Subject: Crewed research submersible, one craft

We are a small yard that builds special craft to order. A fisheries institute wants one crewed deep submergence vehicle to watch fish and gather samples at depths down to 2,000 m. We build one this year and plan no series.

It carries four people for five hours. The crew must see ahead, down and to both sides, and the viewports must satisfy ASME PVHO-1. Main propulsion is 15 kW on 220 V DC, to suit the institute's spares. The craft must also hang still up to 4 m above the seabed with its motors stopped. If all electricity fails, it must still come up.

On either bow the crew must be able to pick up 30 kg at 1.7 m from the gear's mounting, and bring home 500 N of samples.

The mother ship sets the limits: 45 t on the hook, 14 m long, 4 m wide and 5.2 m high, with everything stowed. People board at sea, so steps and ladders must carry 1,000 N each. While it lies surfaced, seas of 20 kPa will strike its upperworks. It lives in salt water and on an open deck.

Lives depend on it, so this is a premium product, but don't spend on tooling that only a series would repay.

We have the usual yard trades: machining, plate work, welding, joinery and laminating. Foundries, forges, moulders, spinners, printers and suppliers of subsea equipment are within reach.

Please send us a design with its weak points named.

# The design

**Four people under 20 MPa**

At 2,000 m the sea presses with 20.1 MPa, and that decides the hull before anything else. A sphere carries pressure best. But four people with couches, racks and air gear need about 28 m³, and such a sphere is 3.8 m across inside. The ship allows 4 m in all. I take a cylinder 2,100 mm across with hemispherical ends, 9.36 m long, which leaves room at its sides for thrusters.

With a 32 mm wall the hoop stress is 20.1 × 1,034 / 32 = 650 MPa. Ordinary ship plate is out. I use 450 HB wear steel, which yields at roughly 1,100 MPa, for the strakes and frames. The spun heads, cast bow seats and hatch lid are 42CrMo4, tempered after forming. Neither steel is easy to weld: both need preheat, and the plate's toughness, and the strength left where welding softens it, must be proved on welded samples. This is the design's first risk.

A bare cylinder would buckle, so thirteen T frames stand inside, mostly 570 mm apart. The hatch needs a 940 mm bay, so that strake is 40 mm thick. I estimate collapse at 26 MPa in the ordinary bays, only 1.3 times the working pressure, and at 29 MPa in the hatch's. That is too little, and a pressure test must follow once the strakes are thicker.

Three viewports look out of the bow and two out of each side. Each window is a 90° acrylic cone, 100 mm thick, which the sea pushes into its seat. The seat's cone runs on 6 mm past the window, so the window can sink. The gasket is squeezed from 8 to 6 mm.

The hatch has a 550 mm bore, and every cabin unit goes through it. Its trunk lifts the sill to 3,340 mm above the keel, by my weight estimate half a metre above the sea.

**A hull that shrinks**

At depth the shell moves in by (650 − 0.3 × 325) / 206,000 × 1,050 = 2.8 mm. So the light hull's free edges stand at least 3 mm clear of it, the cabin floor's bearers slide at one end, and the keel is fast only at its last pair of lugs. At the other four pairs it hangs on sleeves in slots with 7 mm of travel each way. Between the first and last pairs the hull shortens by 3.5 to 5 mm.

The light hull floods freely. Laminate would suit its curves but needs moulds for one craft. I use 5052 aluminium, mostly 5 mm, rolled where it curves one way, and spun or pressed where it must curve both ways. Screws into aluminium are set in insulating sealant, and zinc anodes protect the keel.

**Energy, weight and trim**

The main cells would take 1.8 m³ of the cabin and bring hydrogen to the crew. I put them in the keel, in two oil-filled boxes at sea pressure: 112 lead-acid cells, 224 V and 800 Ah. The main motor takes 68 A, or 340 Ah in five hours. That leaves an average of 92 A for everything else. With every consumer on at once the total is about 168 A, slightly more than five hours allow.

Ballast tanks in the side bulges are blown at the surface from four 50 L bottles at 400 bar. At 2,000 m that air is worth little, so the way home is two steel drop weights. Each is 230 × 1,200 × 200 mm, about 425 kg, or 370 kg in water. A hand pump in the cabin withdraws either weight's pin without current, and can also cut the guide rope.

Four people moving 3 m forward shift about 1 t m. Pumping 24 L of water between trim tanks 6.1 m apart would give 0.15 t m. The same volume of mercury weighs 325 kg and gives 2 t m from end to end. It is poisonous, so its circuit stays outside the cabin.

**Moving, and staying put**

A rudder does nothing at rest. I turn the whole stern nozzle through 90° each way, with the motor pod inside it. The 15 kW motor runs at 1,850 rpm. A 5:1 planetary stage gives the 700 mm propeller its 360 N m. Ideal static thrust is about 6.7 kN. Even if all of it acted sideways, 108 mm behind the steering axis, it would ask 720 N m of the 1,500 N m vane actuator. The controller's 540 N m peak exceeds the gearbox's rated 400, so the current limit must be set to suit.

Two 3 kW thrusters on outriggers lift the craft and tilt about 45° each way. Their bevel boxes are rated at 120 N m and pass 85. The tilt cylinder pulls 13.2 kN on a lever that never falls below 56 mm, so it has 740 N m. The thrust line crosses the tube's axis, which leaves it mainly friction and drag.

To hover without motors, the craft lowers a 60 kg guide weight. Trimmed slightly heavy, it sinks until the weight touches and then hangs there. Ten turns on the drum pay out 5 m. The weight asks about 50 N m of a 300 N m winch.

**Two arms and a basket**

One central arm would be simpler, but it would have to reach round the keel's nose to serve both bows. Two arms fold into recesses there instead. From yaw axis to grip each measures 100 + 620 + 560 + 632 = 1,912 mm. I design for 30 kg:

- Shoulder pitch: the load asks 533 N m with the arm level. The cylinder gives 13.2 kN × 112 mm = 1,480. At the bottom of its travel the lever shrinks to 64 mm, but by then the load's lever has shrunk too.
- Elbow: 351 N m of 800.
- Roll, with the elbow square: 351 N m of 600.
- Wrist: 186 N m of 320.

The remainder carries the arm's own weight. The 20 mm pins run in bronze bushes, the jaw's pins are bronze themselves, links are 316, and pilot checks in the valve pack hold the joints.

The sample basket slides out 700 mm on acetal runners, 182 mm of which stay in the rails. With 500 N at its front, the rails' lips take about 2.4 kN between them, besides the basket's own weight.

**Building one**

For a single craft almost everything is cut plate, bent sheet, sawn bar or turned work. That asks for flat blanks, single bends and welds that can be reached. Casting is kept for the bow seats, the lid and the propellers, whose shapes would waste too much solid metal. Motors, actuators, pumps, penetrators and foam are bought.

Side seats go into the bare strakes first, so their welds can be X-rayed. Then come frames, joined strakes, floor and heads. The cabin is fitted out through the hatch. The keel is fitted out from above, then bolted under the hull. Batteries slide in from port, and bolted doors reach them, the valves and the weight releases later.

The motor cable runs down the hollow steering stock and on through a stainless conduit, ahead of the blades. Arm hoses share sleeves with their sensor leads and hang in slack loops across the joints.

**Against the brief**

The model that follows doesn't yet have the four changes asked for below. All four hold up its release.

- Depth 2,000 m: to be tested; the collapse margin is thin. Crewed hulls are commonly built to 1.5, so the strakes must first be made thicker, to reach 1.5 × 20.1 = 30 MPa. That costs foam, for which room must still be found without upsetting the trim, and about half of the 6 t to spare on the hook.
- Four people: met, with two seats and two couches.
- Five hours: met on rated capacity at up to 160 A average; to be tested in cold water. The oxygen pack holds 4 × 10 × 200 = 8,000 L, and four people use about 4 × 5 × 30 = 600 L: met. The scrubbers' absorbent must still be worked out.
- 15 kW and 220 V DC: met.
- Hook 45 t: 39 t now, but to be checked with the thicker strakes. At about 32 × 30 / 26 = 37 mm, and 40 × 30 / 29 = 41.4, say 42 mm, at the hatch, they gain 1.6 t, and the 1,600 / (1,025 − 450) = 2.8 m³ of foam to float that weighs 1.3 t: 42 t in all.
- Length 14 m, width 4 m, height 5.2 m: met, with 12.6, 3.6 and 4.65 m.
- Views: met, with three bow viewports, two of them aimed 23° down, and two on each side, aimed 24° down. PVHO-1: gasket squeeze provided; windows to be tested and certified.
- 30 kg at 1.7 m: the drives meet it; the wrist actuator's small screws are to be tested.
- 500 N of samples: to be tested with the basket right out, on the rails' lips.
- Hovering at 4 m: the rope gives 5 m; the balance is to be tested in a dive.
- Surfacing without electricity: provided, except with a fouled arm, which needs the release asked for below; to be proved in a dive.
- 1,000 N on steps and ladder: met in the rungs, at 52 MPa; a step's weld, at 71 MPa in bending, is to be tested. Annealed by welding, 5052 may yield at 65, so the steps' rod must first grow from 24 to 30 mm: 71 × (24/30)³ = 36 MPa. The 5 mm skin and the pad under its feet must still be checked.
- Seas of 20 kPa: to be tested. An outrigger sees 0.25 m² × 20 kPa × 0.63 m = 3.2 kN m, about 155 MPa in 316 that yields at 205. The thin panels of sail, casing and fairing have no sum yet, and need one before release.
- Salt water and open deck: paint, sealant and anodes provided. But zinc can charge hard, stressed steel with hydrogen, so loaded samples of the hull's plate must first be tested for cracks beside an anode.
- Cost: not costed.

Two other weak spots can't stay. The hatch springs' hooks are highly stressed, and if one breaks the lid can fall on someone; compression springs on drawbars, which hold even with a broken coil, must replace these springs, and their fit and the lid's balance be worked out again. The arms can't be jettisoned if they foul, which could hold the crew below. Each needs a release, worked by the hand pump, that also parts its hoses and leads; it costs more lines through the hull.

Smaller points stay open. One sleeve of hoses crosses each arm's roll joint unclamped, and must be checked for chafing and snagging over the joint's whole range. The batteries need the yard's own gear to slide them; the institute must say whether it wants a set. The emergency stop also stops the tilt pumps.

design.py (build123d, millimetres) builds the pieces and their assembly, and ends with product, the parts list, where each made piece names the folder of its shop programs. Its other words: bodies: what moves as one, the first standing still; joins: how the copies of a body hold; joints: a tree, each at 0 in the pose drawn; stops: copies that meet at the end of a range; loops: pins that close a linkage; couples: gears, screws, belts and cables; followers: pushed along until they touch; springs: their two ends; cables: drawn only; order: each copy with the way it comes from, and how far; show: about six seconds of the product at work; yearly: how many are made in a year; spec: the ratings, loads, sizes and flows of such a product; drives: what moves each axis; tools: tool points with their payload; balances: it walks, flies, swims or balances. Part 1 of 9:

FILE: design.py
"""A crewed deep submergence vehicle for 2,000 m."""

import math
from collections import defaultdict
from contextlib import contextmanager
from functools import cache
from itertools import pairwise

from build123d import *


# Main sizes. x is to port, y aft from the bow, z up from the keel's bottom.
AXIS = 1800  # height of the hull's and the main propeller's axis
SIDES = (-1, 1)  # starboard, port

# Materials and finishes
HULL_STEEL = "wear steel 450 HB"
SEAT_STEEL = "alloy steel 42CrMo4"
STEEL = "structural steel S355"
STAINLESS = "stainless steel 316"
SKIN = "aluminium 5052-H32"
ALLOY = "aluminium 6061-T6"
BRONZE = "phosphor bronze"
BARE, RUBBER = "stainless steel", "black rubber"
WHITE, GREY, DARK, BLACK = "white paint", "grey paint", "dark grey paint", "black paint"

EDGE_BREAK, RIM_BREAK = 0.3, 0.2  # on the cut edges that a hand meets: of plates, and of spun shells

# Metric threads and their screws; all are A4-70. Those on drives, arms and keel are set in threadlocker, those in aluminium in insulating sealant
WASHER_T = 1  # ISO 7089, M5
PITCH = {3: 0.5, 4: 0.7, 5: 0.8, 6: 1, 8: 1.25, 10: 1.5, 12: 1.75, 16: 2, 20: 2.5, 22: 1.5, 24: 3, 25: 1.5, 55: 2}
CLEAR = {3: 3.4, 4: 4.5, 5: 5.5, 6: 6.6, 8: 9, 10: 11, 12: 13.5, 16: 17.5, 20: 22}
CAP_HEAD = {3: 5.5, 4: 7, 5: 8.5, 6: 10, 8: 13, 10: 16, 12: 18, 16: 24}  # ISO 4762
HEX_HEAD = {8: (13, 5.3), 10: (16, 6.4), 12: (18, 7.5), 16: (24, 10), 20: (30, 12.5)}  # ISO 4017: across flats, height
BUTTON_HEAD = {5: (9.5, 2.75), 6: (10.5, 3.3), 8: (14, 4.4), 10: (17.5, 5.5)}  # ISO 7380: across, height
NUT = {16: (24, 14.8), 20: (30, 18)}  # ISO 4032: across flats, height
KEY = {6: (6, 3.5), 8: (7, 4), 12: (8, 5), 14: (9, 5.5), 16: (10, 6)}  # DIN 6885, by width: height, depth in the shaft
LOCK_WASHER = {12: (13, 19.5, 2), 16: (17, 25.4, 3.4)}  # wedge-locking pairs: bore, across, height
CIRCLIP = {12: (11.5, 1), 20: (19, 1.2)}  # spiral rings in DIN 471 grooves, by shaft: groove, thickness

# Pressure hull
HULL_R = 1050
HULL_WALL, HEAD_WALL = 32, 32
HATCH_WALL = 40  # the hatch's bay is 940 between frames; so thick it collapses at 29 MPa by the rules, the other bays at 26. Its edges are tapered 1:4 inside to the thinner plates
STRAKES = {"Fore strake": HULL_WALL, "Mid strake": HULL_WALL, "Aft strake": HULL_WALL, "Hatch strake": HATCH_WALL}
STRAKE_YS = (1100, 3330, 5450, 7420, 8360)  # the girth seams lie in the open, between frames
BOW_Y, STERN_Y = STRAKE_YS[0], STRAKE_YS[-1]  # the centres of the heads
FIT_UP = 0.15  # play round what is welded into an opening
FRAME_YS = [*[1250 + 570 * k for k in range(12)], STERN_Y + 100]  # the last one lies in the stern head, behind the hatch
WEB_T, WEB_H, FLANGE_T, FLANGE_W = 16, 130, 25, 110  # T frames; round within 3 mm, they yield at 1.8 times the working depth
FRAME_R = HULL_R - HULL_WALL - WEB_H - FLANGE_T  # the cabin's clear radius

# Viewports: three in the bow (degrees to port, degrees up) and two on each side
BOW_PORTS = [(0, 15), (-25, -23), (25, -23)]
SIDE_PORT_YS, SIDE_PORT_DIP = (2675, 4955), 24
SEAT_R, SEAT_KNEE, COLLAR_R, COLLAR_T, COLLAR_EDGE, MOUTH_R = 300, 60, 318, 24, 14, 240  # the collar blends into the head; the bow seats carry 620 N/mm2 at their mouths
SIDE_SEAT_R, SIDE_SEAT_T, SIDE_SEAT_OUT = 220, 130, 55  # the side seats are plate, and lie in line with the shell
WINDOW_INNER_R, WINDOW_T, WINDOW_Z = 70, 100, -56  # a 90 degree acrylic cone
WINDOW_R = WINDOW_INNER_R + WINDOW_T
CONE_OVERRUN = 6  # the seat's cone runs on past the window, which sinks into it under pressure
SEAT_BORE_R, CONE_END = WINDOW_INNER_R - CONE_OVERRUN, WINDOW_Z - WINDOW_T - CONE_OVERRUN
SHOULDER_R, SEAT_FOOT = 204, CONE_END - 8
WINDOW_BOLT_R, WINDOW_BOLTS, WINDOW_RING_T, WINDOW_VIEW_R = 190, 6, 10, 154
WINDOW_GASKET_T, WINDOW_GASKET_GAP, WINDOW_GASKET_R = 8, 6, 178  # nitrile of 50 Shore A, squeezed by 2 where the ring meets the seat (PVHO-1 asks for 1.5): it follows the window as that sinks
RING_Z = WINDOW_Z + WINDOW_GASKET_GAP

# Penetrator plates (y, degrees up from port)
PENETRATOR_PLATES = {"signal": (2675, -90), "power": (4385, -115), "deck": (6665, 90), "release": (6665, -90), "air": (7180, 90)}
PLATE_R, PLATE_OUT, PLATE_T, PENETRATOR_R, PENETRATORS = 140, 20, 90, 88, 8
GLAND_DIP, GLAND_R, GLAND_OUT, GLAND_GAP = 26, 65, 35, 56  # the bow gland between the lower ports

# Lugs, ribs and hoops on the hull
KEEL_LUG_YS, KEEL_LUG_T, KEEL_BOLT_ZS = (2300, 3700, 5100, 6200, 7800), 50, (905, 965)  # the keel is fast to the last pair, and slides on the others
KEEL_FLOAT, KEEL_SLIDE, KEEL_SLEEVE = 2, 7, (36, 56, 6)  # play across and along, each way: at depth the lugs move 1.5 inboard and up to 4.6 aft. Shank, flange, its thickness
LIFTING_LUG_YS, LIFTING_LUG_LEAN, LIFTING_LUG_T, LIFTING_EYE = (3900, 6100), 8, 40, 65
BAY_RIB_YS, BAY_RIB_H = (1750, 4100), 55

# Cabin floor
FLOOR_Z, FLOOR_T, FLOOR_W, BEARER_W, BEARER_H = 1200, 10, 1200, 30, 50
FLOOR_SPANS = {"Fore floor": (450, FRAME_YS[4] - 2, 0, 3), "Mid floor": (FRAME_YS[4] + 2, FRAME_YS[7] - 2, 5, 6), "Aft floor": (FRAME_YS[7] + 2, FRAME_YS[-1] + 20, 8, 11)}  # from, to, and the frames that it is screwed to
FLOOR_SCREW_X, FLOOR_SCREW_HOLE = 230, 13  # the holes let the hull shrink under the floor
BEARER_FREE_END, CLEAT_X, KNEE_RS, KNEE_TURN = 530, 460, (520, 600), 35  # each bearer is welded to its frame to port, and slides on a cleat to starboard; two knees carry the floor's nose
MANHOLE_YS, MANHOLE_D, MANHOLE_LAP = [PENETRATOR_PLATES[name][0] for name in ("signal", "power", "release")], 400, 30

# Hatch under the sail
HATCH_Y, HATCH_R, COAMING_R = 7960, 275, 360
TRUNK_Z, TRUNK_FOOT_T, TRUNK_H, TRUNK_T, TRUNK_STEP, TRUNK_STEP_ZS = 2925, 200, 315, 25, 60, (2790, 3090)  # the trunk keeps the sill half a metre above the sea
COAMING_PLATE, LAP = 100, 0.2  # the seat is ground by LAP
COAMING_TOP = TRUNK_Z + TRUNK_H + COAMING_PLATE
LID_R, LID_BORE_R, LID_T, LID_HOLD_R, LID_DRAFT, LID_FILLET, LID_CHAMFER = 340, 256, 40, 326, 1.5, 15, 2  # dome and flange are one casting, so no weld lies where the dome's thrust bends the flange
LID_SEAL_R, LID_SEAL_H, LID_GROOVE_W, LID_GROOVE_H = 298, 8, 10, 6.4
DOME_R, DOME_T, DOME_ANGLE, BOSS_R, SPINDLE = 390, 20, 44, 40, 30
DOME_TOP = LID_T + DOME_R * (1 - math.cos(math.radians(DOME_ANGLE)))  # inside, above the seat
BOSS_FLANGE_R, BOSS_FLANGE_T = 72, 25
BOSS_TOP = round(DOME_TOP) + DOME_T + BOSS_FLANGE_T
HINGE_Y, HINGE_Z, HINGE_LUG_W, HINGE_ARM_T = 410, 70, 80, 20  # from the middle of the seat
HINGE_GAP, HINGE_BUSH_OUT, HINGE_SLOT, HINGE_FLOAT = 3, 2.5, 20.3, 1.5  # the pin turns in two bronze bushes that stand out of the lug, and the arms' slots let the lid find its seat, so far each way
CATCH_R, CATCH_LEAD, CATCH_PIN, CATCH_HOLE, CATCH_STROKE = 60, 12, 12, 16, 12  # a sprung plunger in the port arm drops into the lug when the lid is open, and is pulled to shut it
SPINDLE_FLOAT = 0.4  # between the boss and the sleeve that stands on the locking wheel
VALVE_LEAN, VALVE_BOSS_R, VALVE_BOSS_H = 26, 20, 12  # the equalising valve in the lid
SPRING_LEVER, SPRING_LEAD = 150, 25  # the lever leans forward, so that the springs balance the lid to 40 N m and then hold it open
HATCH_OPEN, LOCK_TURN = 100, 60
LOCK_LUG_W, LOCK_LUG_T, LOCK_RAMP, LOCK_RAMP_ANGLE, DOG_PLAY = 60, 20, 3, 8, 0.4
DOG_Z, DOG_T, DOG_R, WHEEL_R = -40, 15, 268, 150
HANDLE_D, HANDLE_Z, STOP_PIN_D, STOP_PIN_R, STOP_PIN_SEAT, SPRING_PIN_SEAT = 16, 14, 16, 56, 20, 19.94
HINGE_FOOT_Y, HINGE_FOOT_HALF, HINGE_FOOT_T, HINGE_SCREWS = (290, 345), 110, 20, [(-85, 306), (0, 316), (85, 306)]
SPRING_X, SPRING_D, SPRING_WIRE, SPRING_COILS, SPRING_FITTED, SPRING_FREE = 117, 100, 11, 42, 965, 630
LADDER_Y, LADDER_W, LADDER_RUNGS, RUNG_PITCH, RUNG_D, STILE = 280, 280, 4, 300, 24, (12, 50)

# Light hull
SKIN_T, RIB_T, SKIN_GAP = 5, 20, 4  # the gap lets the pressure hull shrink
BAND = 2  # doubly curved skins are faired in bands of so many degrees

# Main ballast tanks, in the side bulges
BULGE_X, BULGE_Z, BULGE_R, BULGE_INNER_X, BULGE_DIP = 800, 2250, 550, 345, 62
BULGE_START, BULGE_END, OGIVE_R = 2100, 4900, 2260
TANK_END_YS, VENT_X, VENT_YS = (2120, 4880), 720, (3250, 3750)  # each tank lies between two bulkheads; the ends of the bulge flood freely round their foam
TANK_FLAT_SCREW_X, TANK_SCREWS, TANK_RAIL_H, TANK_RAIL_BAYS = 680, range(80, -53, -22), 45, 12  # the skin is screwed down along its top edge and round both bulkheads
AIR_X, CHARGING_Y, BLOW_Y = 620, 3400, 3600  # the air lines' fittings in the tank's top
BULGE_FOAM_L, TAIL_FOAM, TAIL_FOAM_GAP, FAIRING_FOAM = 1250, (8750, 9815), 20, (600, 3380)  # with the keel's foam, it makes the craft float level with its tanks flooded
TANK_SEAL_T, TANK_SEAL_GAP = 6, 5  # the strip under the screws, and what it is squeezed to
FLOOD_SLOT_YS, FLOOD_SLOT_DIP = (2650, 3500, 4350), 52
BOTTLE_D, BOTTLE_L, BOTTLE_OUT, BOTTLE_UP, BOTTLE_YS = 267, 1200, 1252, 30, (2760, 4240)  # from the hull's axis
BOTTLE_SADDLES, BOTTLE_LINER_T, BOTTLE_STRAP, STRAP_SCREW = 600, 8, (30, 4), 166  # open saddles and rubber liners take up a bottle's tolerance and swelling

# Sonar fairing on the bow
FAIRING_R, FAIRING_RAKE, FAIRING_END, BROW_Z = 280, 27, 3400, 2400
MITRE_Y, MITRE_Z, DRUM_TOP, DOME_LAP, SONAR_TOP = -130, 3434, 3665, 25, 3855
CROWN_Y, CROWN_Z, CROWN_FALL, CROWN_R = 200, 3600, 8.5, 90
OVAL_W, OVAL_L, OVAL_AT, OVAL_LAP, OVAL_T = 464, 896, -474, 34, 4  # its middle is measured along the nose from the mitre
POD_X, POD_Y, POD_Z, POD_D, POD_L, POD_TAIL_R = 260, -385, 3481, 190, 340, 28  # the tail ends blunt, and the adhesive's fillet fairs it in
FAIRING_FRAME_YS, FAIRING_SCREW_ZS = (1300, 2250, 3200), (2880, 2960)
POD_LAMP_D, POD_LAMP_H, BEZEL_T, BEZEL_BOLT_R = 140, 28, 3, 79
VENT_HOLE = 16  # lets the air out of what floods
DRUM_SLIT_X, DRUM_SLIT_Z, DRUM_SLIT = 72, 3565, (14, 100)  # two vents in the drum's front
SONAR_SHELF, SCANNER_Z, SPOT_AT = (380, 2830), 3620, (-295, 195)  # the scanner looks out over the drum's rim, through the plastic dome
SONAR_DOME_T, SONAR_DOME_DRAFT, SONAR_DOME_PLAY = 3, 3, 0.6  # it takes under 1 dB at 100 kHz, and has room to shrink on the drum

# Stern panels and tail cone
PANEL_R, PANEL_LOW, PANEL_HIGH, HOOP_W, HOOP_YS, HOOP_SCREWS = 1080, -44, 68, 160, (6530, 8365), range(-36, 64, 11)  # the cone takes all these screws, the panels every third
TAIL_BEND_R, TAIL_ANGLE, TAIL_END, TAIL_CAMBER = 2800, 20, 11140, 5

# Casing and sail: the corners of their port halves in plan (x, y, radius)
CASING_PLAN = [(0, 7540), (395, 7540, 400), (553, 10080, 14500), (94, 12170, 50), (0, 12170)]
DECK_Z, DECK_KNUCKLE, DECK_FALL, OVERHANG_Z, OVERHANG_T = 2900, 10700, 8, 2370, 15
CASING_FRAME_T, TAIL_POST_SCREW_X, COVER_D = 32, 50, 300
SAIL_PLAN = [(0, 7570), (390, 7570, 375), (390, 9275, 10300), (55, 10620, 50), (0, 10620)]
RUNG_Y, RUNG_ZS = 8180, (3190, 3480)
SAIL_TOP, SCREEN_Z, SCREEN_H, SCREEN_END = 3990, 3650, 400, 7990
SAIL_SCREW_YS = (8260, 8800, 9350, 9850)
SAIL_MOUTH = (7660, 8800, 660)  # from, to, width: the open lid stands through it
SAIL_FOOT_T, SAIL_FRAME_T, SAIL_FRAME_W, SAIL_FRAME_OFFSET = 15, 10, 80, 40
SAIL_FRAME_YS = [y + SAIL_FRAME_OFFSET for y in SAIL_SCREW_YS[1:3]]  # each close behind a pair of screws
SAIL_RIB_YS, SAIL_ARCH = (8580, 9115, 9640, 9890, 10200), (185, 3760)  # the fore frame is an arch over the springs: half its width, and its height
HATCH_RIB_Y, HATCH_RIB_XS, HATCH_RIB_ZS, SAIL_COLLAR_Z = 8220, (283, 348), (3520, 3720), 3280  # the rib beside the hatch narrows where the lid swings past
TOP_RAIL = [(40, 7620), (250, 7690), (365, 7960), (355, 8600), (260, 9500), (70, 10870)]
TOP_RAIL_D, TOP_RAIL_RISE, MAST_Y, MAST_H, MAST_R = 26, 65, 9810, 660, 125

# Keel
KEEL_HALF, KEEL_TOP, KEEL_T, BOTTOM_T = 750, 1020, 8, 12
STEM_Y, RECESS_END, KEEL_END = -92, 2000, 8350  # the stem's back; the end of the arms' recesses; the start of the run
CHEEK_R, CHEEK_TURN = 3900, 24
SOLE_Z, ROOF_Z, RECESS_T, LEDGE, DECK_T = 207, 610, 12, 40, 10  # the recesses lie between soles and roofs
TUNNEL_HALF, TUNNEL_T, TUNNEL_SILL, TUNNEL_TOP, FOREDECK_END = 256, 6, 50, 735, 650
TUNNEL_BAR_ZS, STANCHIONS = (560, 690), [(345, 120), (350, 1190)]
FLOOD_HOLE, SOLE_HOLES = 50, [(310, -40), (480, 950), (310, 1945), (690, 1945)]  # through sole and bottom: the room between them floods, vents and drains
KEEL_DRAINS = [(200, 1945), (690, 2060), (150, 8280)]  # in the bottom of the tunnel and of the bays that have no other opening
CHEEK_HOLE, CHEEK_HOLE_TURNS = 30, (16.7, 18.4, 20.1)  # flood holes in the lower cheeks, so many degrees along them
BULKHEAD_YS = (RECESS_END, 2940, 5960, 7312, KEEL_END - KEEL_T)
BULKHEAD_HOLE, BULKHEAD_HOLES = 100, [(0, 130), (0, 300), (0, 460), (-330, 540), (330, 540), (-560, 790), (560, 790)]  # for hoses and cables
FOAM_BLOCK, FOAM_SLAB, FOAM_SLAB_AT = (220, 320, 490), (380, 1280, 120), (460, 1350)  # blocks in the after bays and slabs on the recesses' roofs; the weighing dive fixes their number
FOAM_ROWS = [(375, 6150, 1), (375, 7125, 1), (400, 7500, 3), (625, 7500, 3), (625, 7145, 1)]  # x, the first y, blocks; the last stands on the weight's shelf, and all leave the way in from the release doors free
TUNNEL_FOAM_AT, UPPER_FOAM_AT = (1090, 200), (575, 7450)  # a block on each wall behind the container (y, z), and one lying on each side's after rows (x, y)
SIDE_OPENING = (5990, 7250, 90, 260)  # from, to, bottom, top
BATTERY_YS, DOOR_TOP, DOOR_T, DOOR_LAP, DOOR_SCREW_OUT = (3630, 5290), 750, 4, 16, (12, 15)  # the screws stand so far under and over a doorway
KEEL_DOORS = {  # the doorway's width and sill, screws in a row, middles, sides
    "Valve door": (840, 36, 4, (2480,), (1,)),
    "Battery door": (1340, 36, 6, BATTERY_YS, (1,)),
    "Release door": (700, 300, 4, (6600,), SIDES),  # to a weight's release cylinder and to the hand pump's penetrators
}
ANODE_X, ANODE_Y, ANODE_L, ANODE_STRAP = 480, 1720, 400, 5  # under the recesses' roofs
STERN_ANODES = (2650, 3250)  # along the ramp's underside, near the stainless nozzle and the bronze propeller
RUN_STRAKE = [(2080, 990), (2600, 1130, 1500), (3080, 1000)]  # along the run plate, height
RUN_END, RUN_HALF, RAMP_TOP, SKEG_Z, STRINGER_Z = 12190, 90, 1190, 1265, 600
SOUNDER_Y, SOUNDER_PORT = 9200, 300  # the echo sounder's transducer hangs under the stringer, and looks down through the ramp

# Sample container, in the keel's nose
BASKET_HALF, BASKET_L, BASKET_Z, BASKET_H, BASKET_T, BASKET_END_T, BASKET_OUT = 215, 900, 70, 300, 3, 6, 700
GRILLE_PANEL, GRILLE_RIM, BASKET_EYE = (-55, 205, 15, 220), 16, (40, 55, 30)  # the framed panel in its front: from, to, bottom, top; the eye over it: half its foot, height, hole
RAIL_Z, RAIL_H, RAIL_W, RAIL_T, RUNNER_SCREWS = 200, 40, 35, 5, (-330, 0, 330)
PUSHER_Y, PUSHER_Z = 900, 130
BASKET_BACK_T, PUSHER_THREAD = 15, 35  # the back wall takes the cylinder's whole force when the container jams
RAM_ROD, RAM_BORE, RAM_BARREL, RAM_BOLTS, RAM_FLANGE_T = 25, 40, 50, 56, 14  # flanged cylinders

# Pressure-proof tanks in the keel
TANK_BORE_R, TANK_T, TANK_SHELL, TANK_BOSS_R, TANK_Z = 225, 16, 780, 25, 300
TRIM_YS, TRIM_Z, TRIM_PLATE_T = (1700, 7800), 460, 12  # oil drives 24 L of mercury from the one to the other
TANK_BOSS_L, DIP_TUBE = 40, 12
FORE_TANK_Y, AFT_TANK_Y = 2290, 6640

# Batteries: two boxes of 56 cells, 112 V and 800 Ah each
BATTERY_W, BATTERY_L, BATTERY_H, TRAY_T, BATTERY_END_T = 1380, 1180, 620, 4, 6
ROWS, ROW_W, ROW_H, TERMINAL_X, POLE_D, POLE_H, FUSED_LINK = 7, 166, 570, 600, 28, 25, 2
BATTERY_RAIL_H, BATTERY_FOOT, BATTERY_BOLT_XS, RIM_W, RIM_T, BATTERY_LID_T, BATTERY_GASKET_W = 30, 70, (420, 620), 35, 12, 8, 8
GASKET_T, GASKET_GAP = 3, 2.5  # the lid's gasket is squeezed to the gap, where metal meets metal
BATTERY_BEARER_W, BATTERY_BEARER_T, BATTERY_BEARER_L, BATTERY_BEARER_YS = 30, 3, KEEL_DOORS["Battery door"][0], (-280, 0, 280)  # three bearers lie between the rails, and one along the door's sill: at 2 g a box's floor carries 50 N/mm2
BLADDER_PITCH = 590  # four compensators, filled to 36 of their 48 L; depth, cold and gas take 18 L

# Guide-rope winch
WINCH_Y, WINCH_Z, WINCH_X, STAND_T, WINCH_BOLT_R = 4500, 590, 100, 16, 58
DRUM_D, DRUM_FLANGE, DRUM_W, ROPE_D, WINCH_TURNS = 152, 240, 170, 8, 10
ROPE_Y, FAIRLEAD_Z, GUIDE_D, GUIDE_H = WINCH_Y - (DRUM_D + ROPE_D) / 2, 410, 180, 405
GUIDE_Z, GUIDE_BORE, GUIDE_POCKET, ROPE_STOP = FAIRLEAD_Z - GUIDE_H, 10, (32, 300), (24, 45)  # hauled in, the weight's neck lies against the fairlead; across and long: the pocket in its foot, and the stop in that
CUTTER_HALF, CUTTER_H, CUTTER_NECK, CUTTER_L, CUTTER_BARREL = 36, 40, 80, 180, 76

# Drop weights, behind the side openings
WEIGHT_X, WEIGHT_Y, WEIGHT_TOP, WEIGHT_W, WEIGHT_L, WEIGHT_H = 615, 6620, 250, 230, 1200, 200
WEIGHT_GUIDE, HANGER_T, HANGER_PLAY, LATCH_Z, LATCH_STROKE = 450, 20, 3, 310, 45
RELEASE_BARREL = 60  # its wall bears the hand pump's 420 bar with 110 N/mm2
GUIDE_PIN, GUIDE_HOLES, EYE_HOLE = (49, 24, 50), (50, 60), 32  # short tapered pins (root, tip, length): only the fore one locates, and is free after a fall of 5

# Pumps and valves on the keel's bottom: x, y, and the pitch of their screws
KEEL_UNITS = {"Hydraulic power unit": (-330, 2740, 600, 280), "Valve pack": (380, 2740, 520, 280), "Seawater pump": (500, 4460, 300, 260), "Standby pump": (-480, 4460, 240, 160)}

# Guards: the port half of the bow rail, and where its two struts meet the bow (degrees to port, degrees up)
BOW_RAIL, BOW_RAIL_BENDS, BOW_RAIL_D = [(1350, 1660, 1465), (1350, 470, 1660), (500, -60, 1660)], [80, 80, 1200], 40
STRUT_FEET, STRUT_AT, STRUT_D, STRUT_KNEE, STRUT_BEND = [(65.5, 12), (71, -18)], 130, 36, 65, 85
AFT_GUARD, AFT_GUARD_UP, AFT_STRUT_FOOT = [(0, 6550), (50, 6550), (420, 6660), (50, 7150), (0, 7150)], 2, (7000, 24)  # out from the panel, y
STEP_Y, STEP_DIP, STEP_W, STEP_OUT, STEP_D, STEP_BEND = 7230, 15, 300, 120, 24, 60
STEP_PAD = (380, 80, 10)  # backs the skin behind each step
HANDHOLD_TURNS, HANDHOLD_DIP, HANDHOLD_OUT, HANDHOLD_D, HANDHOLD_BEND = (12, 16), 28, 75, 20, 45  # on each bulge's nose: its feet in degrees along the ogive, and degrees down
FOOT_PAD = (110, 8)  # a doubler between tube and hull
BOOM = [(0, 3630, AXIS + HULL_R + FOOT_PAD[1]), (0, 3630, 3700), (0, 2320, 3700)]

# Lamps and instruments
REFLECTOR, REFLECTOR_T = [(0, 0), (75, 0, 90), (150, 70, 80), (165, 122)], 3
BRACKET_LEAN, BRACKET_EAR, BRACKET_W = 52, 127, 90
KEEL_LAMP_TURN, KEEL_LAMP_Z, KEEL_LAMP_DIP = 16.3, 830, 10  # degrees along the cheek, height, degrees down
SIDE_LAMP_Y, SIDE_LAMP_DIP, SIDE_LAMP_TURN = 1970, 11, 33
CLUSTER_AT, CLUSTER_LOOK, CLUSTER_OUT, CAMERA_AT, CLUSTER_T = (45.5, 35.5), (0, -0.6, -0.8), 1365, (1170, 150), 12
PROBE_Y, PROBE_Z, PROBE_D, PROBE_L, PROBE_CLAMP_X = -222, 890, 220, 720, 215
PROBE_SENSORS = [(115, 25), (145, 80), (205, 120)]  # their heads: degrees round its waist, and from its middle
PINGER_AT, PINGER_TURN = (-560, 2270), 25

# Fork-ended cylinders: closed length, stroke, barrel, pin, the fork's gap, its neck at the base and at the rod
RAMS = {"Arm": (327, 141, 50, 20, 40, 45, 45), "Tilt": (255, 120, 50, 20, 40, 30, 42), "Jaw": (189, 36, 30, 12, 13, 22, 22)}
FORK_T, LINK_FORK_T, BLADE_T, PIVOT_BUSH, LUG_H = 6, 10, 30, 26, 40
OIL_PRESSURE = 14  # MPa

# Propeller blades of a 700 mm wheel: radius, half the chord as seen from aft, thickness
BLADE = [(40, 34, 26), (120, 62, 20), (200, 102, 15), (270, 125, 11), (315, 118, 8), (335, 84, 7), (346, 34, 6)]
BLADE_EDGE = 4

# Plain bearings of the steering stock and the outriggers
STOCK_D, STOCK_JOURNAL, STOCK_BUSH, STOCK_BUSH_L, STOCK_BUSH_T = 60, 50, 60, 60, 6
STOCK_FLOAT = 4  # end float under the upper bush: as the hull shrinks at depth, the skeg rises toward the overhang
OUTRIGGER_BUSH = 70  # the outer one, in which the tube runs at its full diameter
BUSH_CLOSURE, PINTLE_LAND = 0.1, 20  # a bush is bored so much over, for the press closes it by 0.07; the pintle tapers beyond a short land, and lines itself up

# Stern drive. Its own z runs aft from the steering axis
STOCK_Y, STEER = 11800, 90
NOZZLE_SKIN = [(0, 0), (392, 0, 25), (421, 110, 200), (394.3, 524)]
NOZZLE_LINER = [(0, 0), (356, 0, 12), (356, 380, 200), (388, 518)]
NOZZLE_FRONT, NOZZLE_T, NOZZLE_INLET = -234, 6, 672
NOZZLE_VENTS = (115, 400)  # from its front, above and below: the ring floods, vents and drains
POD_R, POD_BORE_R, POD_STRUT, POD_STRUT_T, POD_STRUT_ANGLES = 125, 110, (-165, -45), 16, (90, 210, 330)
TAIL_FRONT, TAIL_SEAM, TAIL_BACK, NOSE_SEAM, NOSE_TIP, SPIGOT = -195, -170, 10, -560, -640, 25
POD_MOUTH_R, POD_MOUTH_L, POD_SEAL_AT = 112, 13, 19.5  # the screws lie in a wider mouth, so that the O-rings pass their holes untouched
TAPER_SEATS, TAPER_W = (-140, -22), 22.75  # 30211 bearings, back to back
GEAR_FRONT, GEAR_BOLT_R, GEAR_RATIO, SHIELD = -305, 88, 5, (-365, -340)
STATOR, ROTOR_SEAT, ROTOR_BEARING_R = (-515, -385), 40, 25.994
MAIN_HUB, MAIN_HUB_L, PROPELLER_SEAT, BLADDER_D, BLADDER_H = 136, 136, 40, 104, 48
MAIN_PROPELLER = (700, 800, MAIN_HUB, MAIN_HUB_L, 50, 14)  # diameter, pitch, hub, its length, bore, key
SKEG_BOSS_H, STOCK_BOSS_H, STEER_BOLT_R, STEER_H = 80, 80, 104, 150
GUARD_TUBE, GUARD_BEND, GUARD_RUN, GUARD_MOUTH, GUARD_SOCKET = (25, 2.5), 55, 290, 175, 28  # the motor cable's conduit: tube, bend radius, heights of its run and its mouth over the axis, depth in the stock
CABLE_CLAMP, CABLE_CLAMP_T = (-60, 11560, 2690), 10  # a gland on a bracket grips that cable in the overhang

# Vertical units. Their own origin lies in the aft housing on the outrigger's axis, and their x points outboard
LIFT_X, LIFT_Y, LIFT_Z, TWIN_Y = 545, 5340, 3220, 4760
BASE_Z, BASE_T, BASE_W, BASE_BOLTS, BEARER_T = 2850, 15, 560, (460, 1040), 50
HOUSING_R, HOUSING_T, HOUSING_TOP, CAP_LAP, CAP_RISE = 240, 6, 3320, 25, 60
OUTRIGGER, LIFT_RING_R, LIFT_RING, LIFT_POD_R, LIFT_POD = 935, 320, (-190, 150), 75, (-85, 125)
KNOB_SHOULDER, KNOB_TOP = 262, 370
LIFT_HUB_L, BEVEL_RATIO, BEVEL_R, BEVEL_HALF = 90, 3, 60, 65
LIFT_PROPELLER = (600, 515, 110, LIFT_HUB_L, 30, 8)
SLEEVE, TILT_LEVER, TILT_ANCHOR_Y, MOTOR_FACE, LIFT_SHAFT_AF = (110, 300), 85, 75, 35, 19
SLEEVE_POST_X, SLEEVE_POST_W, SLEEVE_POST_FOOT, DRAIN_X = 140, 110, 225, -195  # against a sea on the thruster, the post's foot spreads away from the tilt cylinder

# Manipulators. In each link x points to the hand, and the pins lie along y
POST_X, POST_Y, POST_D, POST_FLAT, FOOT_D, FOOT_H = 430, 30, 60, 26, 110, 28
SHOULDER_BLADE_T = 39  # it backs the whole of the pitch pin's bush, which carries the torques of yaw and roll
LINK_DOWEL, LINK_DOWEL_L, LINK_DOWEL_R = 12, 24, 36  # two in each flange from upper arm to wrist carry the roll's torque; they are reamed with their mates
YAW_FLANGE, YAW_FLANGE_T, YAW_H, YAW_SHAFT, YAW_PIN = 160, 14, 85, 40, 16
SHOULDER_OUT, SHOULDER_Z, SHOULDER_ANCHOR, UPPER_EYE = 100, 300, (-15, 115), 370
UPPER_ARM, ROLL_AT, ROLL_L, FOREARM = 620, 420, 86, 560
ELBOW_R, ELBOW_PAD, ELBOW_HALF, ELBOW_FLANGE_T, ELBOW_BOLT_R, ELBOW_YOKE_R, ELBOW_PORT = 60, 66, 56, 13, 30, 45, 26  # a vane actuator, which folds the forearm back to the container; the oil passes through its rotor
TUBE_H, TUBE_START, LINK_FLANGE_D, LINK_FLANGE_T = 60, 70, 116, 10
WRIST_PAD, WRIST_HALF, YOKE_REACH, YOKE_T, HAND_AT = 60, 46, 62, 8, 212
JAW_PIVOT, JAW_LEVER, JAW_ANCHOR, PALM_T, THUMB_LUG_T, FINGER = (320, 5), 48, 95, 12, 12.7, 160
ARM_POSE = {"yaw": 12, "pitch": 4, "roll": 15, "elbow": 14, "wrist": 55}  # folded into the keel
YAW_RANGE, ELBOW_RANGE, WRIST_RANGE, ARM_PAYLOAD = 148, 135, 105, 30

# Cabin outfit. Each unit is small enough to go down the hatch and stands on four screws, the wired ones over a cable hole
CABIN_X, CABIN_BOLTS, BED_T, CABLE_WELL = 430, (280, 312), 6, 120
RACKS = {"Driver panel": (1, 3050, "Recorder"), "Ballast panel": (-1, 3750, "Sonar display"), "Switch panel": (1, 3750, "Telephone")}  # side, y, and what stands on it
CABIN_UNITS = [("Main controller", -1, 4200), ("Converter", 1, 4200), ("Lift controller", -1, 4560), ("Pump starter", 1, 4560), ("Gyrocompass", 1, 5700), ("Cabin battery", -1, 5700), ("Scrubber", 1, 6150), ("Scrubber", -1, 6650), ("Hand pump", 1, 6650)]
STORES = [("Crew seat", 0, 1350), ("Crew seat", -1, 3050), ("Oxygen bottles", -1, 6150), ("Oxygen bottles", -1, 7150), ("Extinguisher", 1, 7150)]
RACK_W, RACK_D, RACK_H, RACK_T, RACK_RAIL, TOP_BOLTS = 280, 300, 850, 3, 15, (200, 220)
PANEL_HOLE = 22.3  # IEC 60947-5-1
FUSE_XS, UPPER_FUSE_YS, LOWER_FUSE_YS = range(-100, 101, 40), (250, 190), (-45, -85)
FUSES = [*[(x, y) for x in FUSE_XS for y in UPPER_FUSE_YS], *[(x, y) for y in LOWER_FUSE_YS for x in FUSE_XS]]
TILT_FUSES, STANDBY_FUSE, SMALL_LAMP_FUSES, LAMP_FUSES = (12, 13), 14, (15, 16, 17), range(18, 24)  # the lower rows: one for 27 V, one for 220 V
CONTROLS = {
    "Switch panel": {"Panel meter": [(x, 350) for x in (-80, 0, 80)], "Fuse holder": FUSES, "Rotary switch": [(x, y) for x in range(-90, 91, 60) for y in (100, 20)], "Cabin lamp": [(40, 400)]},
    "Ballast panel": {"Depth gauge": [(0, 300)], "Panel meter": [(x, 150) for x in (-80, 0, 80)], "Rotary switch": [*[(x, y) for x in (-70, 0, 70) for y in (50, -30)], *[(x, -110) for x in (-70, 0, 70)]],
                      "Air gauge": [(x, -200) for x in (-60, 60)], "Blow valve": [(x, -300) for x in (-60, 60)], "Cabin lamp": [(90, 395)]},
    "Console face": {"Stop button": [(0, 45)], "Joystick": [(x, 25) for x in (-90, 90)], "Rotary switch": [(x, -55) for x in range(-90, 91, 60)]},
}
CONTACTOR_Y, CONTACTOR_BOLTS = -180, (160, 110)
BOARD_W, BOARD_L, BOARD_T, BOARD_HOLES, BOARD_YS, STANDOFF = 236, 90, 2, [(x, y) for x in (-112, 0, 112) for y in (-39, 39)], (-150, 50, 250), 8
FUSE_AT = (-108, -18)  # the peg of the board's fuse holder
CONSOLE_Y, CONSOLE_W, CONSOLE_L, CONSOLE_H, CONSOLE_END_T, CONSOLE_GLANDS, CONSOLE_WELL = 800, 300, 200, 90, 10, [(y, 40) for y in (66, 22, -22, -66)], (0, 1060)
COUCH_X, COUCH_Y, COUCH_W, COUCH_L, COUCH_T = 380, 2300, 400, 1150, 70

# Cables and hoses
BATTERY_CABLE, POWER_CABLE, MULTICORE, LEAD, EARTH_LEAD, HOSE, PIPE, BOW_CABLE, CONDUIT = 16, 18, 14, 10, 7, 14, 8, 34, 26
SEA_PIPE = 12  # rigid 316 pipe 12 x 2 on compression unions, which the sea crushes only at 700 bar; the air, gauge and hand pump lines are 8 x 1.5
ARM_SLEEVES = (30, 28, 25, 23, 20, 16, 12)  # from shoulder to jaw: 14, 12, ... 2 hoses of 6 x 3 with their leads; thin low-temperature oil loses 0.55 MPa a metre in them at full speed
YAW_LOOP = (150, 500, 480)  # the sleeve that follows the shoulder's yaw is drawn toward this point, and so hangs behind the stowed arm
SLEEVE_STEPS = 6  # a free sleeve is laid in so many arcs
DUCT_Z, KEEL_DUCT, DECK_DUCT_Z = 1075, (545, 800), 2895
RUN_HOLE, TAIL_CABLE_Y, OVERHANG_HOLE = (8750, 880), 10050, (290, 10400)
BOW_V = [(6, -15), (11, -7), (18, 1), (28, 9), (38, 17), (48, 25), (58, 31), (62, 40)]  # degrees to port, degrees up
CONDUIT_LINE = [(7, -37), (16, -42), (28, -43), (42, -37), (47, -24), (56, -23), (68, -26), (80, -28), (90, -29)]

UP, DOWN, AFT, AHEAD, PORT = Vector(0, 0, 1), Vector(0, 0, -1), Vector(0, 1, 0), Vector(0, -1, 0), Vector(1, 0, 0)
ON_FLOOR = (Align.CENTER, Align.CENTER, Align.MIN)
CUT = Mode.SUBTRACT


def sin(degrees):
    return math.sin(math.radians(degrees))


def cos(degrees):
    return math.cos(math.radians(degrees))


def tan(degrees):
    return math.tan(math.radians(degrees))


def leg(hypotenuse, other):
    return math.sqrt(hypotenuse**2 - other**2)


def polar(radius, degrees, centre=(0, 0)):
    return centre[0] + radius * cos(degrees), centre[1] + radius * sin(degrees)


def between(table, x):
    """The value at x on the straight lines through a table of (x, value)."""
    (x0, a), (x1, b) = next((pair for pair in pairwise(table) if x <= pair[1][0]), table[-2:])
    return a + (b - a) * (x - x0) / (x1 - x0)


def aim(origin, z, x=None):
    """A place whose z axis points along z, with its x axis as near to x as can be."""
    z = Vector(z).normalized()
    x = Vector(x) if x is not None else PORT if abs(z.X) < 0.9 else AFT
    return Plane(origin, x - z * x.dot(z), z).location


def point(place, x=0, y=0, z=0):
    return (place * Pos(x, y, z)).position


def way(place, x=0, y=0, z=0):
    return point(place, x, y, z) - place.position


def ring_of(radius, count, start=0, z=0):
    return [Pos(*polar(radius, start + 360 * k / count), z) for k in range(count)]


def radial(radius, degrees, z=0):
    """A place on a cylinder about z, looking outward."""
    return aim((*polar(radius, degrees), z), (*polar(1, degrees), 0), UP)


def rounded_line(points, close=False):
    """A wire through corners (place, radius); a radius of 0 leaves the corner sharp."""
    spots, ends = [Vector(p) for p, _ in points], []
    for k, (spot, (_, radius)) in enumerate(zip(spots, points)):
        if radius:
            a, b = (spots[k - 1] - spot).normalized(), (spots[(k + 1) % len(spots)] - spot).normalized()
            half = a.get_angle(b) / 2
            ends.append((spot + a * (radius / tan(half)), spot + (a + b).normalized() * (radius / sin(half) - radius), spot + b * (radius / tan(half))))
        else:
            ends.append((spot, None, spot))
    edges = []
    for here, after in zip(ends, ends[1:] + ends[:close]):
        if (after[0] - here[2]).length > 1e-4:
            edges.append(Edge.make_line(here[2], after[0]))
        if after[1] is not None:
            edges.append(Edge.make_three_point_arc(*after))
    return Wire(edges)


def shape(points, plane=Plane.XY):
    """A face on the plane, through (u, v) or (u, v, corner radius)."""
    face = Face(rounded_line([(p[:2], p[2] if len(p) > 2 else 0) for p in points], True))
    return plane * (face if face.normal_at().Z > 0 else -face)


def both_sides(half):
    """An outline that is symmetric about u = 0, from its one half."""
    return [*half, *[(-p[0], *p[1:]) for p in half[::-1] if p[0]]]


def course(start, heading, *moves):
    """The corners of a run of straights (length) and bends (radius, degrees to the left)."""
    points, here = [start], start
    for move in moves:
        if isinstance(move, tuple):
            for _ in range(parts := math.ceil(abs(move[1]) / 120)):
                reach = move[0] * tan(abs(move[1]) / parts / 2)
                points.append((*polar(reach, heading, here), move[0]))
                heading += move[1] / parts
                here = polar(reach, heading, points[-1])
        else:
            here = polar(move, heading, here)
    return [*points, here]


def beside(points, distance):
    """The same run, moved to its right."""
    ways = [(Vector(b[:2]) - Vector(a[:2])).normalized() for a, b in pairwise(points)]
    moved = []
    for p, a, b in zip(points, ways[:1] + ways, ways + ways[-1:]):
        spot = Vector(p[:2]) + (a + b).cross(UP) * (distance / (1 + a.dot(b)))
        moved.append((spot.X, spot.Y, *[radius + distance * math.copysign(1, a.cross(b).Z) for radius in p[2:]]))
    return moved


def sheet_section(points, thickness, plane=Plane.XY):
    """The section of a sheet that lies to the right of the run."""
    return shape([*points, *beside(points, thickness)[::-1]], plane)


def hoop(inner, outer, start, end, plane=Plane.XY):
    return sheet_section(course(polar(inner, start), start + 90, (inner, end - start)), outer - inner, plane)


def turned(profile):
    """Revolves a profile of (radius, z) about z, in the part that is being built."""
    revolve(shape(profile, Plane.XZ), Axis.Z)


def spun(mandrel, thickness, centre_hole=0, edge=0):
    """edge: the chamfer on its rim and round its centre hole."""
    section = sheet_section(mandrel, thickness, Plane.XZ)
    if edge:
        section = (section & block((centre_hole / 2, -1, -5000), (5000, 1, 5000))).faces()[0]
        section = section.chamfer_2d(edge, edge, [corner for corner in section.vertices() if corner.X < centre_hole / 2 + 0.01 or math.dist((corner.X, corner.Z), mandrel[-1]) < thickness + 0.01])
    revolve(section, Axis.Z)
    if centre_hole and not edge:
        cut([Pos(0, 0, 2 * thickness)], hole(centre_hole, 4 * thickness))


def bent_rod(spots, bend, diameter, wall=0):
    """A tube or rod through the corners; bend is one radius, or one for each corner."""
    radii = bend if isinstance(bend, list) else [bend] * (len(spots) - 2)
    path = rounded_line(list(zip(spots, [0, *radii, 0])))
    plane = Plane(spots[0], z_dir=Vector(spots[1]) - Vector(spots[0]))
    with BuildPart() as bent:
        sweep(Face(Wire.make_circle(diameter / 2, plane), [Wire.make_circle(diameter / 2 - wall, plane)] if wall else []), path)
    return bent.part


def rod(diameter, start, end):
    start, end = Vector(start), Vector(end)
    return Solid.make_cylinder(diameter / 2, (end - start).length, Plane(start, z_dir=end - start))


def block(low, high):
    return Solid.make_box(*(b - a for a, b in zip(low, high)), Plane(low))


def hole(diameter, depth, lead=0):
    """A hole down from z = 0, begun lead above it."""
    return rod(diameter, (0, 0, lead), (0, 0, -depth))


def tapped(size, depth):
    """A blind tapped hole down from z = 0, with the tap drill's deeper hole."""
    core, floor = (size - PITCH[size]) / 2, depth + 3 * PITCH[size]
    return Solid.revolve(shape([(0, 0), (size / 2, 0), (size / 2, -depth), (core, -depth), (core, -floor), (0, -floor - core / tan(59))], Plane.XZ), 360, Axis.Z)


def key_seat(width, length):
    """The seat of a DIN 6885 key, down from z = 0 and along x."""
    return Solid.extrude(shape(rectangle(length, width, width / 2)), DOWN * KEY[width][1])


def keyway(bore, width, start, end):
    """The DIN 6885 keyway in a hub about z, on its +x side."""
    return block((0, -width / 2, start), (bore / 2 + KEY[width][0] - KEY[width][1] + 0.3, width / 2, end))


def cut(places, tool):
    with Locations(*places):
        add(tool, mode=CUT)


def skin(run, thickness, start, end, keep=(), openings=(), plane=Plane.XY):
    """A sheet to the right of the run, drawn out from start to end. It is trimmed as it is cut in the flat: its edges stand square to it."""
    line = plane.offset(start) * rounded_line([(p[:2], p[2] if len(p) > 2 else 0) for p in run])
    faces = [Face.extrude(edge, plane.z_dir * (end - start)) for edge in line.edges()]
    for solid in keep:
        faces = [part for face in faces if (common := face & solid) for part in common.faces()]
    if openings:
        faces = [part for face in faces for part in (face - openings).faces()]
    slabs = []
    for face in faces:
        spot = face.vertices()[0].center()
        ahead = line.tangent_at(line.param_at_point(spot - plane.z_dir * (plane.to_local_coords(spot).Z - start)))
        slabs.append(Solid.thicken(face, math.copysign(thickness, face.normal_at(spot).dot(ahead.cross(plane.z_dir)))))
    return slabs[0].fuse(*slabs[1:]) if slabs[1:] else slabs[0]

def prism(points, plane, reach=5000):
    return Solid.extrude(shape(points, plane.offset(-reach)), plane.z_dir * 2 * reach)


def stack(steps, play=0):
    """Cylinders (diameter, from, to) along z; with play, the room that they turn or slide in."""
    return [rod(diameter + 2 * play, (0, 0, start - play), (0, 0, end + play)) for diameter, start, end in steps]


def corners(width, length, z=0):
    return [Pos(x * width / 2, y * length / 2, z) for x in SIDES for y in SIDES]


def rectangle(width, length, radius=0):
    return [(x * width / 2, y * length / 2, radius) for x, y in ((-1, -1), (1, -1), (1, 1), (-1, 1))]


def bed(width, length, screw, thickness):
    """The base plate of a bought unit, with its holes at corners(width, length)."""
    extrude(shape(rectangle(width + 3 * screw, length + 3 * screw, screw)), thickness)
    cut(corners(width, length, thickness), hole(CLEAR[screw], thickness))


def round_bar(diameter, length):
    with BuildPart() as stock:
        Cylinder(diameter / 2, length, align=ON_FLOOR)
    return stock.part


def flat_plate(outline, thickness, holes=(), plane=Plane.XY):
    """A plate with round holes (u, v, diameter)."""
    with BuildPart() as plate:
        with BuildSketch(plane):
            add(shape(outline))
            for u, v, diameter in holes:
                with Locations((u, v)):
                    Circle(diameter / 2, mode=CUT)
        extrude(amount=thickness)
    return plate.part


def flat_ring(inner, outer, thickness, bolt_circle=0, count=0, diameter=0, start=0):
    with BuildPart() as ring:
        with BuildSketch():
            Circle(outer / 2)
            if inner:
                Circle(inner / 2, mode=CUT)
            if count:
                with PolarLocations(bolt_circle, count, start):
                    Circle(diameter / 2, mode=CUT)
        extrude(amount=thickness)
    return ring.part


def broken(blank, size, shortest=120, bend_y=math.inf):
    """The plate with its long cut edges chamfered on both faces, but for those that join a bend; small round holes are only deburred."""
    normals = defaultdict(list)
    with BuildPart() as plate:
        add(blank)
        for face in plate.faces() if size else ():
            for edge in face.edges():
                if edge.length > (200 if edge.is_closed else shortest) and abs((edge @ 0.5).Y - bend_y) > 10:
                    normals[edge].append(face.normal_at(edge @ 0.5))
        if square := [edge for edge, sides in normals.items() if sides[0].dot(sides[-1]) < 0.5]:
            chamfer(square, size)
    return plate.part


def edges_broken(make):
    """For a plate whose edges a hand meets. With edge=0 it is the plate as cut."""
    make = cache(make)
    return cache(lambda edge=EDGE_BREAK: broken(make(), edge) if edge else make())


def handed(part, side):
    """The port piece as it is, or its mirror image for starboard."""
    with BuildPart() as piece:
        add(part if side > 0 else part.mirror(Plane.YZ))
    return piece.part


# Standard parts
def hexagon(across, height):
    return Solid.extrude(shape([polar(across / 2 / cos(30), a) for a in range(0, 360, 60)]), UP * height)


def shank(size, length):
    return [(0, -length), (size / 2 - 0.1 * min(size, 6), -length), (size / 2, 0.1 * min(size, 6) - length), (size / 2, 0)]


@cache
def make_cap_screw(size, length):
    with BuildPart() as screw:
        turned([*shank(size, length), (CAP_HEAD[size] / 2, 0), (CAP_HEAD[size] / 2, 0.9 * size), (CAP_HEAD[size] / 2 - 0.1 * size, size), (0, size)])
        cut([Pos(0, 0, 0.45 * size)], hexagon(0.8 * size, size))
    return screw.part


@cache
def make_button_screw(size, length):
    across, height = BUTTON_HEAD[size]
    with BuildPart() as screw:
        turned([*shank(size, length), (across / 2, 0), (across / 2, 0.15 * height), (0.42 * across, 0.55 * height), (0.24 * across, height), (0, height)])
        cut([Pos(0, 0, 0.4 * height)], hexagon(0.6 * size, size))
    return screw.part


@cache
def make_hex_bolt(size, length):
    with BuildPart() as bolt:
        turned([*shank(size, length), (0, 0)])
        add(hexagon(*HEX_HEAD[size]))
    return bolt.part


@cache
def make_set_screw(size, length):
    with BuildPart() as screw:
        turned([*shank(size, length), (0, 0)])
        cut([Pos(0, 0, -0.5 * size)], hexagon(size / 2, size))
    return screw.part


@cache
def make_nut(size):
    with BuildPart() as nut:
        add(hexagon(*NUT[size]))
        Hole(size / 2)
    return nut.part


@cache
def make_key(width, length):
    with BuildPart() as key:
        with BuildSketch(Plane.XY.offset(-KEY[width][1])):
            SlotOverall(length, width)
        extrude(amount=KEY[width][0])
    return key.part


@cache
def make_circlip(shaft):
    groove, thickness = CIRCLIP[shaft]
    with BuildPart() as clip:
        turned([(groove / 2, 0), (groove / 2 + 2.2, 0), (groove / 2 + 2.2, thickness), (groove / 2, thickness)])
    return clip.part


@cache
def make_dowel(diameter, length):
    with BuildPart() as pin:
        Cylinder(diameter / 2, length, align=ON_FLOOR)
        chamfer(pin.edges().filter_by(GeomType.CIRCLE), diameter / 10)
    return pin.part


@cache
def make_cable_gland():
    with BuildPart() as gland:
        turned([(0, 30), (11, 30), (13, 27), (13, 0), (12.5, 0), (12.5, -10), (0, -10)])
        add(hexagon(32, 12))
        Hole(9)
    return gland.part


def plain_ring(inner, outer, height):
    with BuildPart() as ring:
        turned([(inner / 2, 0), (outer / 2, 0), (outer / 2, height), (inner / 2, height)])
    return ring.part


@cache
def make_washer():
    return plain_ring(5.3, 10, WASHER_T)


@cache
def make_lock_washer_m12():
    return plain_ring(*LOCK_WASHER[12])


@cache
def make_lock_washer_m16():
    return plain_ring(*LOCK_WASHER[16])


def grommet(hole_diameter, plate, lip):
    r = hole_diameter / 2
    half = [(r, plate / 2), *[(r + 6, plate / 2), (r + 6, plate / 2 + lip)] * (lip > 0), (r - 3, plate / 2 + lip)]
    with BuildPart() as ring:
        turned([*half, *[(radius, -z) for radius, z in half[::-1]]])
    return ring.part


def o_ring(bore, cord):
    with BuildPart() as ring:
        Torus((bore + cord) / 2, cord / 2)
    return ring.part


def flanged_bush(bore, outer, length, flange, thickness):
    """The flange lies on z = 0 and the sleeve, 0.08 tight, below it."""
    r, lead = outer / 2 + 0.04, 0.5
    with BuildPart() as bush:
        turned([(bore / 2, -length), (r - lead, -length), (r, lead - length), (r, 0), (flange / 2, 0), (flange / 2, thickness), (bore / 2 + lead, thickness), (bore / 2, thickness - lead)])
    return bush.part


def clevis_pin(diameter, grip):
    """The head lies on z = 0; the DIN 471 groove begins 0.2 past the grip."""
    r, (groove, clip) = diameter / 2 - 0.03, CIRCLIP[diameter]
    seat = -grip - 0.2
    with BuildPart() as pin:
        turned([(0, 4), (r + 2.5, 4), (r + 3, 3.5), (r + 3, 0), (r, 0), (r, seat), (groove / 2, seat), (groove / 2, seat - clip - 0.1), (r, seat - clip - 0.1), (r, seat - 4), (r - 1, seat - 5), (0, seat - 5)])
    return pin.part
# Pressure hull
def on_hull(y, degrees, radius=HULL_R):
    """A place on the cylinder, so many degrees up from port: z looks outward and x aft."""
    return aim((radius * cos(degrees), y, AXIS + radius * sin(degrees)), (cos(degrees), 0, sin(degrees)), AFT)


def bow_way(to_port, up):
    return Vector(sin(to_port) * cos(up), -cos(to_port) * cos(up), sin(up))


def on_bow(to_port, up, radius=HULL_R):
    return aim(Vector(0, BOW_Y, AXIS) + bow_way(to_port, up) * radius, bow_way(to_port, up))


def mirrored(side, degrees):
    return degrees if side > 0 else 180 - degrees


SIDE_PORTS = [(y, mirrored(side, -SIDE_PORT_DIP)) for y in SIDE_PORT_YS for side in SIDES]
BOW_OPENINGS = [*[(bow_way(*port), SEAT_R + FIT_UP) for port in BOW_PORTS], (bow_way(0, -GLAND_DIP), GLAND_R + FIT_UP)]
BOW_FRAME = aim((0, BOW_Y, AXIS), AHEAD)


def strake_openings(number):
    """The place and radius of each opening; they are bored after rolling."""
    start, end = STRAKE_YS[number : number + 2]
    openings = [*[(*port, SIDE_SEAT_R) for port in SIDE_PORTS], *[(*plate, PLATE_R) for plate in PENETRATOR_PLATES.values()], (HATCH_Y, 90, COAMING_R)]
    return [(Pos(0, -start, -AXIS) * on_hull(y, degrees), radius + FIT_UP) for y, degrees, radius in openings if start < y < end]


def strake(number):
    (start, end), wall = STRAKE_YS[number : number + 2], list(STRAKES.values())[number]
    with BuildPart() as shell:
        with BuildSketch(Plane.XZ):
            Circle(HULL_R)
            Circle(HULL_R - wall, mode=CUT)
        extrude(amount=start - end)
        for place, radius in strake_openings(number):
            cut([place], hole(2 * radius, 4 * wall, 10))
    return shell.part


@cache
def make_fore_strake():
    return strake(0)


@cache
def make_mid_strake():
    return strake(1)


@cache
def make_aft_strake():
    return strake(2)


@cache
def make_hatch_strake():
    return strake(3)


def meridian(radius):
    return [(0, radius * cos(1)), *[polar(radius, a) for a in (*range(89, 0, -BAND), 0.3, 0)]]


def hull_head(openings):
    with BuildPart() as head:
        turned([*meridian(HULL_R), *meridian(HULL_R - HEAD_WALL)[::-1]])
        for direction, radius in openings:
            cut([BOW_FRAME.inverse() * aim(BOW_FRAME.position + direction * HULL_R, direction)], hole(2 * radius, 100, 10))
    return head.part


@cache
def make_bow_head():
    return hull_head(BOW_OPENINGS)


@cache
def make_stern_head():
    return hull_head([])


def frame_web(radius):
    with BuildPart() as web:
        with BuildSketch():
            Circle(radius - 0.2)
            Circle(FRAME_R + FLANGE_T + 0.2, mode=CUT)
        extrude(amount=WEB_T / 2, both=True)
    return web.part


@cache
def make_frame_web():
    return frame_web(HULL_R - HULL_WALL)


@cache
def make_hatch_frame_web():
    return frame_web(HULL_R - HATCH_WALL)


@cache
def make_stern_frame_web():
    return frame_web(leg(HULL_R - HEAD_WALL, FRAME_YS[-1] + WEB_T / 2 - STERN_Y))


@cache
def make_frame_flange():
    with BuildPart() as flange:
        with BuildSketch():
            Circle(FRAME_R + FLANGE_T)
            Circle(FRAME_R, mode=CUT)
        extrude(amount=FLANGE_W / 2, both=True)
    return flange.part


def seat_profile(stock=0):
    """The viewport seat; stock lies on its cone, bore and shoulder as it is cast."""
    outside = [(MOUTH_R, COLLAR_T), (MOUTH_R + 25, COLLAR_T), (COLLAR_R, COLLAR_EDGE), (COLLAR_R - 0.25, 0), (SEAT_R, 0), (SEAT_R - 2, -SEAT_KNEE), (SHOULDER_R, SEAT_FOOT)]
    recess = [(WINDOW_R + 1, RING_Z + stock)] if stock else [(WINDOW_R, WINDOW_Z), (WINDOW_GASKET_R, WINDOW_Z), (WINDOW_GASKET_R, RING_Z)]
    return [*outside, (SEAT_BORE_R - 1.5 * stock, SEAT_FOOT), (SEAT_BORE_R - stock, CONE_END + stock / 2), *recess, (SHOULDER_R - stock / 2, RING_Z + stock, stock), (SHOULDER_R, RING_Z + 10)]


@cache
def make_viewport_seat():
    with BuildPart() as seat:
        turned(seat_profile())
        cut(ring_of(WINDOW_BOLT_R, WINDOW_BOLTS, z=RING_Z), tapped(8, 17))
    return seat.part


@cache
def make_side_seat():
    foot = RING_Z - SIDE_SEAT_T
    with BuildPart() as seat:
        turned([(SIDE_SEAT_R, RING_Z), (SIDE_SEAT_R, foot), (SEAT_BORE_R, foot), (SEAT_BORE_R, CONE_END), (WINDOW_R, WINDOW_Z), (WINDOW_GASKET_R, WINDOW_Z), (WINDOW_GASKET_R, RING_Z)])
        cut(ring_of(WINDOW_BOLT_R, WINDOW_BOLTS, z=RING_Z), tapped(8, 17))
    return seat.part


@cache
def make_window():
    with BuildPart() as window:
        turned([(0, 0), (WINDOW_R - 1, 0), (WINDOW_R - 1, -1), (WINDOW_INNER_R, -WINDOW_T), (0, -WINDOW_T)])
    return window.part


@cache
def make_window_gasket():
    return flat_ring(2 * WINDOW_VIEW_R + 10, 2 * WINDOW_GASKET_R, WINDOW_GASKET_T)


@edges_broken
def make_window_ring():
    return flat_ring(2 * WINDOW_VIEW_R, 2 * SHOULDER_R - 2, WINDOW_RING_T, WINDOW_BOLT_R, WINDOW_BOLTS, CLEAR[8])


def penetrator_hole():
    """M24 from outside; the tap drill goes right through."""
    return hole(24, 32).fuse(hole(24 - PITCH[24], PLATE_T))


EARTH_STUD = aim((0, 0, -PLATE_T), DOWN)
